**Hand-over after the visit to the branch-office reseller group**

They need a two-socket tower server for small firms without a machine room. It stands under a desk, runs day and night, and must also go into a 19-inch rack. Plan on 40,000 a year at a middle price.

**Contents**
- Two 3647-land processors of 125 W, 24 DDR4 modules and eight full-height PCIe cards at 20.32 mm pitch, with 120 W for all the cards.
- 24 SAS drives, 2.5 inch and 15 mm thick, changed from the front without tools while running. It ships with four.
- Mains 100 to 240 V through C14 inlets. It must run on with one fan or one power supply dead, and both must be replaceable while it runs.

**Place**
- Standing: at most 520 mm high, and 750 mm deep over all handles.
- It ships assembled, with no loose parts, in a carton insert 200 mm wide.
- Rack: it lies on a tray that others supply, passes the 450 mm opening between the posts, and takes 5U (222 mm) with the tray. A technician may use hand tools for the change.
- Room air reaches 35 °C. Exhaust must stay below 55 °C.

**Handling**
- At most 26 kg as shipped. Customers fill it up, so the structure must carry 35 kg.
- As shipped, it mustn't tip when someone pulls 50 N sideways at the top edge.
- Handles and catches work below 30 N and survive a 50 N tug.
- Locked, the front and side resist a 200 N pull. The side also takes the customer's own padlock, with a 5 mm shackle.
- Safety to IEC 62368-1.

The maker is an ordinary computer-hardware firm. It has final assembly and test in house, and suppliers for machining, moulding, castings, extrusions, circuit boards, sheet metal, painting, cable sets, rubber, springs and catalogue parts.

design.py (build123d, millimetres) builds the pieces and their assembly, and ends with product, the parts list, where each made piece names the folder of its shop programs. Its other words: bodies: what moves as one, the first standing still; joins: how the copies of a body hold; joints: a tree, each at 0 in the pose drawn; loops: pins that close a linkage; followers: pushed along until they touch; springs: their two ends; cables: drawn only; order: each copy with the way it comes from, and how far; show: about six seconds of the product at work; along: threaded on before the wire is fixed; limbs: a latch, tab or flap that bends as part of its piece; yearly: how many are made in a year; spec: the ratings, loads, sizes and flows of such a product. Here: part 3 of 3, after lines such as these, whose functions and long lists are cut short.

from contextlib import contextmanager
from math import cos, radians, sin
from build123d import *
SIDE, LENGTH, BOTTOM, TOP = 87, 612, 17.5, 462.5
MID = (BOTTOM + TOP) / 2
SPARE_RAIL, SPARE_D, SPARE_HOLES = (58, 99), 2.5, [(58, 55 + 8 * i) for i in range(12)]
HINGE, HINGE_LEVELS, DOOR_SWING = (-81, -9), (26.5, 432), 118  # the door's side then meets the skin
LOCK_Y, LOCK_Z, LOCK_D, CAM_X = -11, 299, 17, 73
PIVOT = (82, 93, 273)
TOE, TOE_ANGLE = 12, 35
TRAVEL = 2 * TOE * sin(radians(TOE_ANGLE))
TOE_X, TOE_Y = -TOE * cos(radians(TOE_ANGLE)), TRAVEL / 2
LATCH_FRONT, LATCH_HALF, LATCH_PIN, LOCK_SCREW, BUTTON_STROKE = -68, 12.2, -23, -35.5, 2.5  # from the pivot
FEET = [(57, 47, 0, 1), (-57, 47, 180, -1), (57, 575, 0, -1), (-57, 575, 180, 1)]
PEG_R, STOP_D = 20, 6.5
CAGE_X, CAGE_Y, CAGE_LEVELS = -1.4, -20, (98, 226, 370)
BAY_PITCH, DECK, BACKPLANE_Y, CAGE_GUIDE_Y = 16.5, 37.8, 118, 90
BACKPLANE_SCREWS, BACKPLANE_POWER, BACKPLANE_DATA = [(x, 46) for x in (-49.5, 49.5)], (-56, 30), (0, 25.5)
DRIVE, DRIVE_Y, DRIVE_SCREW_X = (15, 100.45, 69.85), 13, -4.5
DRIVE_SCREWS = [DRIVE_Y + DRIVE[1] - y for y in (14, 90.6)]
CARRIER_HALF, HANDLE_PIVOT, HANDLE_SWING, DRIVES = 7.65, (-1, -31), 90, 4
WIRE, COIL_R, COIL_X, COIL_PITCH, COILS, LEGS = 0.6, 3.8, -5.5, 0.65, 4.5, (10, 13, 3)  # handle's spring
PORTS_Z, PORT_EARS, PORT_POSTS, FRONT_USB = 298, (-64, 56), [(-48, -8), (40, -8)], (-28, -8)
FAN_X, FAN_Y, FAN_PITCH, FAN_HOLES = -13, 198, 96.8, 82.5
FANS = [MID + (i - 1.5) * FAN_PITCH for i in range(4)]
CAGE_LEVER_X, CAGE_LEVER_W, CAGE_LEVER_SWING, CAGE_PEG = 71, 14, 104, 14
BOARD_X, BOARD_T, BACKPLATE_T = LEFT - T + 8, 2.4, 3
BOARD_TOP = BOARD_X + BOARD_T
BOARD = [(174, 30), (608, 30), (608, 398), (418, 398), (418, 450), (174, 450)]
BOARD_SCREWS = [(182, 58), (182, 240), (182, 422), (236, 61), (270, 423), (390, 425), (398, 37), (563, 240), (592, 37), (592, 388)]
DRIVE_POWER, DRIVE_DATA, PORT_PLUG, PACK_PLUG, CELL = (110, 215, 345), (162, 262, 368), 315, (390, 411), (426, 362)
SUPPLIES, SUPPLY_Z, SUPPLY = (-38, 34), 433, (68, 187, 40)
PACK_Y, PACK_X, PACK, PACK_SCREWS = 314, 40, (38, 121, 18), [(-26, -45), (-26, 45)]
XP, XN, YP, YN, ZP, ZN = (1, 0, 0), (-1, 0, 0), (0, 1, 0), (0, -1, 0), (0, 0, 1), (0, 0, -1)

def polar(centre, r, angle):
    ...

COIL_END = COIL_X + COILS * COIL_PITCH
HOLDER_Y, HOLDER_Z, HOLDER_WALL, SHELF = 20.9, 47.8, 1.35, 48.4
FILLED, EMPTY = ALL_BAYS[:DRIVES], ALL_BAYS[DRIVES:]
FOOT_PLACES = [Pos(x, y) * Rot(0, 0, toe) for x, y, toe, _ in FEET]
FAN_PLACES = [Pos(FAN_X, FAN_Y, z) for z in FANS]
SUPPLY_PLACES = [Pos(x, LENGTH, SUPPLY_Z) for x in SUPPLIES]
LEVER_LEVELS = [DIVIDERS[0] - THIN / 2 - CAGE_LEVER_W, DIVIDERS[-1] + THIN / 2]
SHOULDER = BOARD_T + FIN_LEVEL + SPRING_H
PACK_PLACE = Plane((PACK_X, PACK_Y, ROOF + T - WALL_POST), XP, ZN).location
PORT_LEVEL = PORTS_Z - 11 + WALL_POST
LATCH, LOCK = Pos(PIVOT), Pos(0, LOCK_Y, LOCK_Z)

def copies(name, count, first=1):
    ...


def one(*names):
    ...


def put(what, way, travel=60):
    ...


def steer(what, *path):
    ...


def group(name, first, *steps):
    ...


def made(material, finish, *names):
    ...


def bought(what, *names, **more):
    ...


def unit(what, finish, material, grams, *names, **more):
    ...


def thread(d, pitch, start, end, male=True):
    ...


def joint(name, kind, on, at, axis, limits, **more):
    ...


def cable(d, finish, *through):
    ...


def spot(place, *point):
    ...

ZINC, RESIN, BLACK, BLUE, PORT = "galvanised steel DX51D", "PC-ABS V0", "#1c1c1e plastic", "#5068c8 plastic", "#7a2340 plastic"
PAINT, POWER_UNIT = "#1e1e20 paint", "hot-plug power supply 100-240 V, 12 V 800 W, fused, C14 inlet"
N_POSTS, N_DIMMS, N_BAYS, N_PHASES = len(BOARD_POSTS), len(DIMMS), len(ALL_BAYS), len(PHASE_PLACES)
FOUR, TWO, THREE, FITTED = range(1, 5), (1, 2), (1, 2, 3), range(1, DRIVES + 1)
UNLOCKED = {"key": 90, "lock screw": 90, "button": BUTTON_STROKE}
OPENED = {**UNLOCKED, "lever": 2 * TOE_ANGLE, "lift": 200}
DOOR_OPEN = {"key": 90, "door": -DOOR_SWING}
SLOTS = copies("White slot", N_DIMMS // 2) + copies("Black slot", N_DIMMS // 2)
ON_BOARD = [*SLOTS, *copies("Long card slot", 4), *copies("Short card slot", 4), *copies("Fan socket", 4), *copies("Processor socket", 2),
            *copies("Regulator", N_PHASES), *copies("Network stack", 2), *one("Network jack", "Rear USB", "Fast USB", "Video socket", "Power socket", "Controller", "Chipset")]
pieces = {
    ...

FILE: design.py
    **made("PA6-GF30 V0", BLACK, "Latch lever"),
    **made("PBT-GF30 V0", BLACK, "Latch slider"),
    **made("PC V0", "clear", "Baffle"),
    **made("PC V0", "#38383a plastic", "Nameplate"),
    **made("PC V0", BLACK, "Sink cover"),
    **made("rubber EPDM", "black rubber", "Foot pad"),
    **made("zinc", "nickel", "Lock screw"),
    **made("cold-heading steel C10C", "zinc steel", "Handle pin"),

    **made("spring steel", "steel", "Latch spring", "Handle spring", "Sink spring", "Pin spring"),
    **made("copper", "nickel", "Sink base"),
    **made("aluminium 1050-H14", "nickel", "Main fins", "Side fins"),
    **made("aluminium 6063-T6", "aluminium", "Controller sink", "Chipset sink"),
    **made("aluminium 6063-T6", "#2c2e2c aluminium", "Regulator sink"),
    **made("FR4", "#1f5a24 plastic", "System board", "Backplane", "Power board", "Port board"),
    **bought("ISO7045 M3x4", "Skin screw", "Cage screw", "Port screw", "Retainer screw", "Cam screw"),  # the cam's is set with thread locker
    **bought("ISO7045 M3x6", "Backplane screw", "Port board screw", "Wall screw", "Board screw", "Power screw"),
    **bought("ISO7045 M3x8", "Guide screw"),
    **bought("TAPPING 2.9x9.5", "Arm screw"),
    **bought("STANDOFF M3x6", "Wall standoff", "Port standoff"),
    **bought("STANDOFF M3x8", "Board standoff"),
    **bought("STANDOFF M3x16", "Long standoff"),
    **bought("CLINCH M4", "Foot nut"),
    **bought("RIVET 2.5x1.8", "Bracket rivet", finish=PAINT),
    **bought("DIN6799 2.3", "Lock screw clip"),
    **unit("shoulder screw 8 x 4.2, M4, with locking patch", "zinc steel", "steel", 6, "Foot screw", threads=[thread(4, 0.7, [0, 0, -4.2], [0, 0, -9.2])]),
    **unit("shoulder screw 4 x 27, M3", "nickel", "steel", 4, "Sink screw", threads=[thread(3, 0.5, [0, 0, -SHOULDER], [0, 0, -SHOULDER - BACKPLATE_T])]),
    **unit("low-head drive screw M3 x 4.5, with locking patch", "nickel", "steel", 0.4, "Drive screw", threads=[thread(3, 0.5, [0, 0, 0], [0, 0, -4.5])]),
    **unit("countersunk fan screw 5 x 12", "zinc steel", "steel", 1.5, "Fan screw", threads=[thread(5, -1.6, [0, 0, -1], [0, 0, -12])]),
    **unit("coiled spring pin ISO 8750 3 x 28", "steel", "spring steel", 1, "Lever pin"),
    **unit("countersunk rivet 4 x 15.8, as set", "zinc steel", "steel", 2, "Lever rivet", set=True),
    **unit("countersunk rivet 2 x 1.8, as set", "blackened steel", "steel", 0.1, "Latch rivet", set=True),
    **unit("thread-forming guide screw M3 x 3.5, low head", "zinc steel", "steel", 0.5, "Spare screw", threads=[thread(3, -0.5, [0, 0, 0], [0, 0, -3.5])]),
    **unit("screw M3 x 6 with a high knurled socket head", "nickel", "steel", 1.8, "Board thumb screw", threads=[thread(3, 0.5, [0, 0, 0], [0, 0, -6])]),
    **unit("light wave spring 8.4 x 15, 30 N at a height of 0.7", "steel", "spring steel", 0.3, "Foot spring", flexible=True),
    **unit("light wave spring 4.3 x 9, 30 N at a height of 1", "steel", "spring steel", 0.2, "Lever washer", flexible=True),
    **unit("thumb screw M3 x 5", BLUE, "steel", 2, "Thumb screw", threads=[thread(3, 0.5, [0, 0, 0], [0, 0, -5])]),
    **unit("self-clinching pilot pin 3 x 6", "steel", "steel", 0.35, "Hinge pin"),
    **unit("self-clinching pilot pin 4 x 7", "steel", "steel", 0.75, "Latch pin"),
    **unit("tubular cam lock 12 mm, quarter turn", "#2a2a2c paint", "zinc", 8, "Lock body"),
    **unit("tubular cam lock 12 mm, quarter turn", "#2a2a2c paint", "brass", 4, "Lock plug", threads=[thread(3, 0.5, [CAM_X, 0, 0], [CAM_X + 6, 0, 0], False)]),
    **unit("spring clip for a 12 mm lock", "steel", "spring steel", 1, "Lock clip", flexible=True),
    **unit("conductive foam EMI gasket, D section 5 x 2 x 400", "grey fabric", "foam", 2, "Gasket"),
    **unit("heat sink push pin 3 mm", BLACK, "PA6", 0.5, "Push pin", flexible=True),
    **unit("SAS drive 2.5 inch, 15 mm, 7 W", "aluminium", "aluminium", 220, "Drive", threads=[
        thread(3, 0.5, [DRIVE_SCREW_X, y, s * DRIVE[2] / 2], [DRIVE_SCREW_X, y, s * (DRIVE[2] / 2 - 4.5)], False) for y in DRIVE_SCREWS for s in (-1, 1)]),
    **unit("SAS receptacle SFF-8680", BLACK, "PBT-GF30 V0", 3, "Drive socket"),
    **unit("fan 92 x 38 12 V 18 W 130 CFM 350 Pa", BLACK, "PBT-GF30 V0", 130, "Fan"),
    **unit("fan 92 x 38 12 V 18 W 130 CFM 350 Pa", BLACK, "PBT-GF30 V0", 70, "Fan rotor"),
    **unit("blind-mate fan socket, 6 pins, float 1", BLACK, "PBT-GF30 V0", 2, "Fan socket"),
    **unit("processor socket, 3647 lands", BLACK, "PBT-GF30 V0", 40, "Processor socket"),
    **unit("processor chip 125 W", "nickel", "copper", 110, "Processor"),
    **unit("step-down module LTM4637, 20 A, loss 3.8 W", BLACK, "FR4", 2.7, "Regulator"),
    **unit("storage controller chip 10 W", BLACK, "FR4", 5, "Controller"),
    **unit("chipset chip 12 W", BLACK, "FR4", 5, "Chipset"),
    **unit("DDR4 DIMM socket", "#e4e8d8 plastic", "PA6-GF30 V0", 9, "White slot"),
    **unit("DDR4 DIMM socket", BLACK, "PA6-GF30 V0", 9, "Black slot"),
    **unit("DDR4 DIMM 16 GB 3 W", "#5f8a48 plastic", "FR4", 18, "Memory"),
    **unit("PCIe x16 socket", BLACK, "PA6-GF30 V0", 8, "Long card slot"),
    **unit("PCIe x8 socket", BLACK, "PA6-GF30 V0", 5, "Short card slot"),
    **unit("RJ45 jack, shielded", "nickel", "brass", 5, "Network jack"),
    **unit("stack of two RJ45 jacks with magnetics", "#3a3a3c plastic", "PBT-GF30 V0", 12, "Network stack"),
    **unit("USB A socket", "nickel", "brass", 2, "Front USB"),
    **unit("stack of two USB 2.0 A sockets", "nickel", "brass", 5, "Rear USB"),
    **unit("stack of two USB 3.0 A sockets", "nickel", "brass", 5, "Fast USB"),
    **unit("VGA socket", BLACK, "PBT-GF30 V0", 9, "Video socket"),
    **unit("card-edge power socket 100 A", "#e8e8e0 plastic", "PA6-GF30 V0", 8, "Power socket"),
    **unit("right-angle card-edge power socket 100 A, float 0.5", "#e8e8e0 plastic", "PA6-GF30 V0", 15, "Supply socket"),
    **unit(POWER_UNIT, "zinc steel", "steel", 850, "Supply"),
    **unit(POWER_UNIT, BLACK, "PA6-GF30 V0", 8, "Mains inlet"),
    **unit(POWER_UNIT, PORT, "PC V0", 4, "Supply latch", flexible=True),
    **unit("lithium energy pack 7.2 V with protection and thermistor", "#3a4048 plastic", "PC V0", 120, "Energy pack"),
}

bodies = {
    "frame": ["Tub-1"],
    "door": one("Bezel", "Grille", "Nameplate", "Lock body", "Lock clip") + copies("Hinge arm", 2) + copies("Arm screw", 4),
    "key": one("Lock plug", "Lock cam", "Cam screw"),
    "lift": one("Latch slider"),
    "panel": one("Panel", "Upper rail", "Lower rail", "Lock bracket", "Latch housing", "Lever pin") + copies("Bracket rivet", 4)
    + copies("Latch rivet", 4) + copies("Gasket", 2),
    "lever": one("Latch lever", "Latch spring"),
    "button": one("Latch button"),
    "lock screw": one("Lock screw", "Lock screw clip"),
    "fan cage": one("Fan cage") + copies("Fan divider", 5) + copies("Lever rivet", 2) + copies("Lever washer", 2),
    **{f"cage lever {i}": [f"Cage lever-{i}"] for i in TWO},
    **{f"fan {i}": [f"Fan holder-{i}", f"Fan latch-{i}", f"Fan-{i}", *copies("Fan screw", 2, 2 * i - 1)] for i in FOUR},
    **{f"rotor {i}": [f"Fan rotor-{i}"] for i in FOUR},
    **{f"foot {i}": [f"Foot-{i}", f"Foot pad-{i}"] for i in FOUR},
    **{f"carrier {i}": [f"Carrier-{i}", f"Handle pin-{i}", f"Handle spring-{i}", f"Drive-{i}", *copies("Drive screw", 4, 4 * i - 3)] for i in FITTED},
    **{f"handle {i}": [f"Handle-{i}"] for i in FITTED},
    **{f"supply {i}": [f"Supply-{i}", f"Mains inlet-{i}"] for i in TWO},
    **{f"supply latch {i}": [f"Supply latch-{i}"] for i in TWO},
}

joints = [
    joint("door", "hinge", "frame", [*HINGE, MID], ZP, [-DOOR_SWING, 0], after={"key": 90}),  # when open, it also lifts off its pins
    joint("key", "hinge", "door", [CAM_X, LOCK_Y, LOCK_Z], XP, [0, 90], holds_by=one("Lock plug", "Lock body")),
    # The panel slides past the latch's slider, which stands on the chassis pin; then both lift off
    joint("lift", "slide", "frame", spot(LATCH, 0, LATCH_PIN, 0), XP, [0, 200], comes_out=True, after={**UNLOCKED, "lever": 2 * TOE_ANGLE}),
    joint("panel", "slide", "lift", PIVOT, YP, [0, TRAVEL], after=UNLOCKED),
    joint("lever", "hinge", "panel", PIVOT, ZP, [0, 2 * TOE_ANGLE], after=UNLOCKED, holds_by=one("Latch button", "Panel")),
    joint("button", "slide", "lever", spot(LATCH, 2, -50, 0), YP, [0, BUTTON_STROKE], after={"lock screw": 90}),
    joint("lock screw", "hinge", "lever", spot(LATCH, 4, LOCK_SCREW, 0), XP, None, holds_by=one("Lock screw", "Latch button")),
    joint("fan cage", "slide", "frame", [0, FAN_Y, MID], XP, [0, 160], comes_out=True, after={**OPENED, **{f"cage lever {i}": -CAGE_LEVER_SWING for i in TWO}}),
    *[joint(f"cage lever {i}", "hinge", "fan cage", [CAGE_LEVER_X, FAN_Y, z], ZP, [-CAGE_LEVER_SWING, 0], after=OPENED,
            holds_by=[f"Lever washer-{i}", f"Cage lever-{i}"]) for i, z in zip(TWO, LEVER_LEVELS)],
    *[joint(f"fan {i}", "slide", "fan cage", [FAN_X, FAN_Y, z], XP, [0, 160], comes_out=True, after={**OPENED, f"fan latch {i}": -5}) for i, z in zip(FOUR, FANS)],
    *[joint(f"rotor {i}", "hinge", f"fan {i}", [FAN_X, FAN_Y, z], YP, None) for i, z in zip(FOUR, FANS)],
    # The feet are turned with the case tipped or on its side
    *[joint(f"foot {i}", "hinge", "frame", [x, y, BOTTOM], (0, 0, way), [0, 90], holds_by=[f"Foot spring-{i}", f"Foot-{i}"])
      for i, (x, y, _, way) in zip(FOUR, FEET)],
    *[joint(f"carrier {i}", "slide", "frame", spot(bay, 0, 50, 0), YN, [0, 125], comes_out=True,
            after={**DOOR_OPEN, f"catch {i}": -5, f"handle {i}": HANDLE_SWING}) for i, bay in zip(FITTED, FILLED)],
    *[joint(f"handle {i}", "hinge", f"carrier {i}", spot(bay, 0, *HANDLE_PIVOT), XP, [0, HANDLE_SWING], after={**DOOR_OPEN, f"catch {i}": -5},
            holds_by=[f"Handle-{i}", f"Carrier-{i}"]) for i, bay in zip(FITTED, FILLED)],
    *[joint(f"supply {i}", "slide", "frame", [x, LENGTH, SUPPLY_Z], YP, [0, 210], comes_out=True, after={f"supply latch {i}": 2.6}) for i, x in zip(TWO, SUPPLIES)],
    *[joint(f"supply latch {i}", "hinge", f"supply {i}", spot(place, 33.3, -45, 13), ZP, [0, 2.6], flexes=f"Supply latch-{i}") for i, place in zip(TWO, SUPPLY_PLACES)],
]

limbs = [
    *[{"name": f"catch {i}", "of": f"Carrier-{i}", "box": [[-8, -11, 22.5], [8, 10.7, 29]], "at": spot(bay, 0, 10.7, 27), "axis": XP, "range": [-5, 0]}
      for i, bay in zip(FITTED, FILLED)],
    *[{"name": f"fan latch {i}", "of": f"Fan latch-{i}", "box": [[SHELF + 2, -10, -50], [79, 10, -38]], "at": spot(place, SHELF + 2, 0, -46.8),
       "axis": YP, "range": [-5, 0]} for i, place in zip(FOUR, FAN_PLACES)],
    *[{"name": f"detent {i}", "of": f"Foot-{i}", "box": [[PEG_R - 3.5, -13.8, BOTTOM - 3], [PEG_R + 3.5, 3.5, BOTTOM + 1]],
       "at": spot(place, PEG_R, -13.8, BOTTOM - 1.2), "axis": polar((0, 0), 1, foot[2]) + (0,), "range": [-3, 0]} for i, place, foot in zip(FOUR, FOOT_PLACES, FEET)],
]

joins = [
    # Spot welds
    *[[c, "Tub-1", "weld"] for c in one("Front wall", "Rear wall", "Bay wall", "Brace", "Cage guide", "Supply cage")],
    *[[c, "Front wall-1", "weld"] for c in copies("Hinge leaf", 2)], ["Padlock eye-1", "Rear wall-1", "weld"],
    *[[c, "Panel-1", "weld"] for c in one("Upper rail", "Lower rail")],
    *[[c, "Fan cage-1", "weld"] for c in copies("Fan divider", 5)],
    *[[c, f"Cage shell-{i}", "weld"] for i in THREE for c in [f"Cage side-{i}", *copies("Deck", 2, 2 * i - 1)]],
    *[[c, f"Cage side-{i}", "weld"] for i in THREE for c in copies("Deck", 2, 2 * i - 1)],
    *[[f"Fan latch-{i}", f"Fan holder-{i}", "weld"] for i in FOUR], ["Grille-1", "Bezel-1", "weld"],  # ultrasonic
    # Clinched fasteners, spring pin and knurled pins
    *[[c, "Tub-1", "press"] for c in copies("Board standoff", N_POSTS) + copies("Wall standoff", 6) + copies("Long standoff", 3) + copies("Foot nut", 4)],
    *[[c, "Port bracket-1", "press"] for c in copies("Port standoff", 2)],
    *[[f"Hinge pin-{i}", f"Hinge leaf-{i}", "press"] for i in TWO],
    ["Latch pin-1", "Bay wall-1", "press"], ["Lever pin-1", "Latch housing-1", "press"], ["Board grip-1", "Board thumb screw-1", "press"],
    *[[f"Handle pin-{i}", f"Carrier-{i}", "press"] for i in FITTED],
    *[[f"Memory-{i}", slot, "press"] for i, slot in enumerate(SLOTS, 1)],  # the slot's end latches lock it too
    ["Lock clip-1", "Lock body-1", "clamp"],
    # Adhesive backs
    ["Nameplate-1", "Bezel-1", "glue"],
    *[[f"Gasket-{i}", "Panel-1", "glue"] for i in TWO],
    *[[f"Foot pad-{i}", f"Foot-{i}", "glue"] for i in FOUR],
    *[[f"Sink cover-{i}", f"Main fins-{i}", "glue"] for i in TWO],
    *[[sink, chip, "glue"] for sink, chip in zip(copies("Regulator sink", N_PHASES), copies("Regulator", N_PHASES))],  # thermal tape
    *[[c, f"Sink base-{i}", "solder"] for i in TWO for c in [f"Main fins-{i}", *copies("Side fins", 4, 4 * i - 3)]],
    *[[c, "System board-1", "solder"] for c in ON_BOARD],
    *[[c, f"Backplane-{i}", "solder"] for i in THREE for c in copies("Drive socket", 8, 8 * i - 7)],
    *[[c, "Power board-1", "solder"] for c in copies("Supply socket", 2)],
    *[[c, "Port board-1", "solder"] for c in copies("Front USB", 2)],
    *[[c, "System board-1", "snap"] for c in copies("Push pin", 8)],
    *[[f"Blank-{i + 1}", f"Deck-{2 * ((i + DRIVES) // 8) + k}", "snap"] for i in range(N_BAYS - DRIVES) for k in TWO],
    ["Baffle-1", "Upper baffle guide-1", "snap"], ["Baffle-1", "Lower baffle guide-1", "snap"],  # ramps that let go at a pull of about 45 N
    ["Energy pack-1", "Pack holder-1", "snap"], ["Cage side-3", "Media retainer-1", "snap"],
]

order = [
    {"put": ["Tub-1"]},
    put(copies("Foot nut", 4), ZP, 20), put("Supply cage-1", YP, 200), put(one("Brace", "Cage guide"), YN, 150), put("Bay wall-1", YN, 150),
    group("rear", "Rear wall-1", put("Padlock eye-1", YN, 20)), put("@rear", YP),
    group("front", "Front wall-1", put(copies("Hinge leaf", 2), YN), put(copies("Hinge pin", 2), ZN, 10)), put("@front", YN),
    put(copies("Board standoff", N_POSTS), XN), put(copies("Wall standoff", 2), ZN),
    put(copies("Wall standoff", 4, 3) + copies("Long standoff", 3), ZP),
    put("Media retainer-1", XP), put(copies("Retainer screw", 2) + copies("Spare screw", len(SPARE_HOLES)), XP),
    put("Skin-1", XN, 180), put("Skin screw-1", YN), put(copies("Skin screw", 2, 2), YP),
    *[put(copies(name, 4), ZN) for name in ("Foot", "Foot spring", "Foot screw", "Foot pad")],
    *[group(f"sink {i}", f"Sink base-{i}", put([f"Main fins-{i}", *copies("Side fins", 4, 4 * i - 3)], XP), put(f"Sink cover-{i}", XP)) for i in TWO],
    group("board", "System board-1", put(ON_BOARD, XP), put(copies("Backplate", 2), XN), put(copies("Processor", 2), XP),
          put("@sink 1", XP), put("@sink 2", XP), put(copies("Sink spring", 12), XP, 70), put(copies("Sink screw", 12), XP, 80),
          put(one("Controller sink", "Chipset sink"), XP), put(copies("Pin spring", 8), XP), put(copies("Push pin", 8), XP),
          put(copies("Regulator sink", N_PHASES), XP), put(copies("Memory", N_DIMMS), XP)),
    steer("@board", (0, -13, 0), (4, 0, 0), (0, -20, 0), (180, 0, 0)), put(copies("Board screw", len(BOARD_SCREWS)), XP, 170),
    group("thumb", "Board thumb screw-1", put("Board grip-1", XP, 15)), put("@thumb", XP, 170),
    steer(copies("Slot cover", 8), (16, 0, 0), (0, -23, 0), (170, 0, 0)), steer(copies("Slot retainer", 2), (3, 0, 0), (0, 40, 0)), put(copies("Thumb screw", 2), XP),
    put(one("Upper baffle guide", "Lower baffle guide"), XP, 170), put(copies("Guide screw", 6), XP, 170),
    group("power", "Power board-1", put(copies("Supply socket", 2), ZN)), steer("@power", (10, 0, 0), (0, -5, 0), (160, 0, 0)),
    put(copies("Power screw", 3), ZN, 15),
    put("Fan guide-1", ZP, 30), put(["Fan guide-2", "Pack holder-1"], ZN, 30), put(copies("Wall screw", 2), ZP, 30), put(copies("Wall screw", 4, 3), ZN, 30),
    put("Energy pack-1", ZN, 25), put("Baffle-1", XP, 170),
    group("fan cage", "Fan cage-1", put(copies("Fan divider", 5), XP, 150)), put("@fan cage", XP, 170),
    # The levers are riveted on beforehand and stand open as the cage goes in
    steer(copies("Cage lever", 2), (0, 7, 0), (40, 0, 0)), put(copies("Lever washer", 2), XP), put("Lever rivet-1", ZP, 25), put("Lever rivet-2", ZN, 25),
    *[step for i in FOUR for step in (
        group(f"fan {i}", f"Fan holder-{i}", put(f"Fan latch-{i}", XP), put([f"Fan-{i}", f"Fan rotor-{i}"], YN),
              put(copies("Fan screw", 2, 2 * i - 1), YP)),
        put(f"@fan {i}", XP, 170))],
    *[put([f"Supply-{i}", f"Mains inlet-{i}", f"Supply latch-{i}"], YP, 210) for i in TWO],
    group("button", "Latch button-1", put("Latch spring-1", YP)),
    group("lever", "Latch lever-1", put("@button", YN), put("Lock screw-1", XP), put("Lock screw clip-1", YN, 8)),
    group("latch", "Latch housing-1", put("Latch slider-1", YP), put("@lever", XP), put("Lever pin-1", ZP)),
    group("panel", "Panel-1", put(one("Upper rail", "Lower rail"), XN), put("Lock bracket-1", XN), put(copies("Bracket rivet", 4), XP),
          put("@latch", XN), put(copies("Latch rivet", 4), XP), put(copies("Gasket", 2), XN)),
    # The pin is clinched before welding, and the panel goes on last, its lever open and its slider on the pin
    steer("@panel", (0, TRAVEL, 0), (60, 0, 0)), steer("Latch pin-1", (-15, 0, 0), (0, -100, 0)),
    *[step for i in THREE for step in (
        group(f"backplane {i}", f"Backplane-{i}", put(copies("Drive socket", 8, 8 * i - 7), YN)),
        group(f"cage {i}", f"Cage shell-{i}", put(copies("Deck", 2, 2 * i - 1), XP, 140), put(f"Cage side-{i}", XP),
              put(f"@backplane {i}", YP), put(copies("Backplane screw", 4, 4 * i - 3), YP)),
        put(f"@cage {i}", YN, 140))],
    put(copies("Cage screw", 6), YN),
    group("port board", "Port board-1", put(copies("Front USB", 2), ZP)),
    group("ports", "Port bracket-1", put(copies("Port standoff", 2), ZN), put("@port board", YP), put(copies("Port board screw", 2), ZP)),
    put("@ports", YN), put(copies("Port screw", 2), YN),
    # The handle is pinned on beforehand and stands open as the carrier slides in
    *[step for i in FITTED for step in (
        group(f"carrier {i}", f"Carrier-{i}", put([f"Drive-{i}", f"Handle spring-{i}"], XP),
              put([f"Drive screw-{4 * i - k}" for k in (1, 3)], ZN), put([f"Drive screw-{4 * i - k}" for k in (0, 2)], ZP)),
        put(f"@carrier {i}", YN, 130), steer(f"Handle-{i}", (0, 0, 2), (12, 0, 0), (0, -40, 0)), steer(f"Handle pin-{i}", (16, 0, 0), (0, -40, 0)))],
    put(copies("Blank", N_BAYS - DRIVES), YN),
    # Lock, clip and cam are fitted to the door beforehand, and it is hung open and unlocked
    group("cam", "Lock cam-1", put("Cam screw-1", XN)), steer("@cam", (0, 0, 6), (0, -60, 0)),
    group("door", "Bezel-1", put("Grille-1", YP), put("Nameplate-1", YN), put(copies("Hinge arm", 2), YP), put(copies("Arm screw", 4), YP),
          put("Lock clip-1", YP)),
    {**steer("@door", (0, 0, 5), (0, -60, 0)), "turn": {"at": [*HINGE, MID], "axis": ZP, "angle": -90}},
    put(one("Lock body", "Lock plug"), XP),
]

BEHIND_CAGE, BOARD_FRONT = CAGE_Y + BACKPLANE_Y + 11, BOARD[0][0] + 1
cables = [
    *[cable(5, finish, ((CAGE_X + x, BEHIND_CAGE, level + z), YP), ((BOARD_TOP + 3.5, BOARD_FRONT - 14, end), YP), ((BOARD_TOP + 3.5, BOARD_FRONT, end), YP))
      for (x, z), ends, finish in ((BACKPLANE_POWER, DRIVE_POWER, "black rubber"), (BACKPLANE_DATA, DRIVE_DATA, "grey rubber"))
      for level, end in zip(CAGE_LEVELS, ends)],
    cable(4, "black rubber", ((0, 17, PORT_LEVEL + 4), YP), ((-20, BEHIND_CAGE + 8, PORTS_Z), YP), ((BOARD_TOP + 2.5, BOARD_FRONT, PORT_PLUG), YP)),
    cable(3, "black rubber", (spot(PACK_PLACE, -10, -35, 2 + PACK[2]), ZN), ((BOARD_TOP + 6, *PACK_PLUG), XN)),
]

show = [
    {"light": True, "move": {"key": 90}, "seconds": 0.4}, {"move": {"door": -DOOR_SWING}, "seconds": 0.9},
    {"move": {"catch 1": -5}, "seconds": 0.15}, {"move": {"handle 1": HANDLE_SWING}, "seconds": 0.3}, {"move": {"carrier 1": 100}, "seconds": 0.6},
    {"move": {"lock screw": 90}, "seconds": 0.3}, {"move": {"button": BUTTON_STROKE}, "seconds": 0.15}, {"move": {"lever": 2 * TOE_ANGLE}, "seconds": 0.5},
    {"move": {"lift": 200}, "seconds": 0.9}, {"move": {"fan latch 3": -5}, "seconds": 0.15}, {"move": {"fan 3": 125}, "seconds": 0.6},
    {"move": {f"rotor {i}": 1440 for i in (1, 2, 4)}, "seconds": 1.2, "steady": True},
]

spec = {
    "size": [None, None, TOP], "grams": 23000, "volts": 230, "watts": 800,
    "mates": [["Carrier-1", "drive 2.5 bay"], ["Drive-1", "drive 2.5"], ["Fan-1", "fan 92"], ["Memory-1", "DIMM"], ["Slot cover-1", "PCIe bracket"],
              ["Network jack-1", "RJ45 jack"], ["Mains inlet-1", "C14"]],
    "swap": {"pull": YN, "grip": "Handle-1", "release": "catch 1", "tools": False},
    "air": {"in": YN, "watts": 550, "rise": 15},
    "work": [{"drive": "lever", "by": "finger", "out": "panel", "travel": TRAVEL, "newtons": 60}],
}

product = {
    "name": "Two-socket tower server",
    "yearly": 40000,
    "pieces": pieces, "bodies": bodies, "joins": joins, "joints": joints, "limbs": limbs, "order": order, "cables": cables, "show": show, "spec": spec,
    "loops": [{"between": ["lift", "lever"], "type": "slot", "at": spot(LATCH, TOE_X, TOE_Y, 0), "axis": ZP, "along": XP}],
    "followers": [{"joint": f"detent {i}", "between": [f"Foot-{i}", "Skin-1"], "toward": 1} for i in FOUR],
    "springs": [{"copy": "Latch spring-1", "from": ["button", spot(LATCH, 1.3, -28, 0)], "to": ["lever", spot(LATCH, 1.3, -14, 0)]},
                *[{"copy": f"Handle spring-{i}", "from": [f"carrier {i}", spot(bay * Pos(0, *HANDLE_PIVOT), COIL_X, COIL_R, LEGS[0])],
                   "to": [f"handle {i}", spot(bay * Pos(0, *HANDLE_PIVOT), COIL_END + LEGS[2], -COIL_R, LEGS[1] + 1.5 * WIRE)]} for i, bay in zip(FITTED, FILLED)]],
}
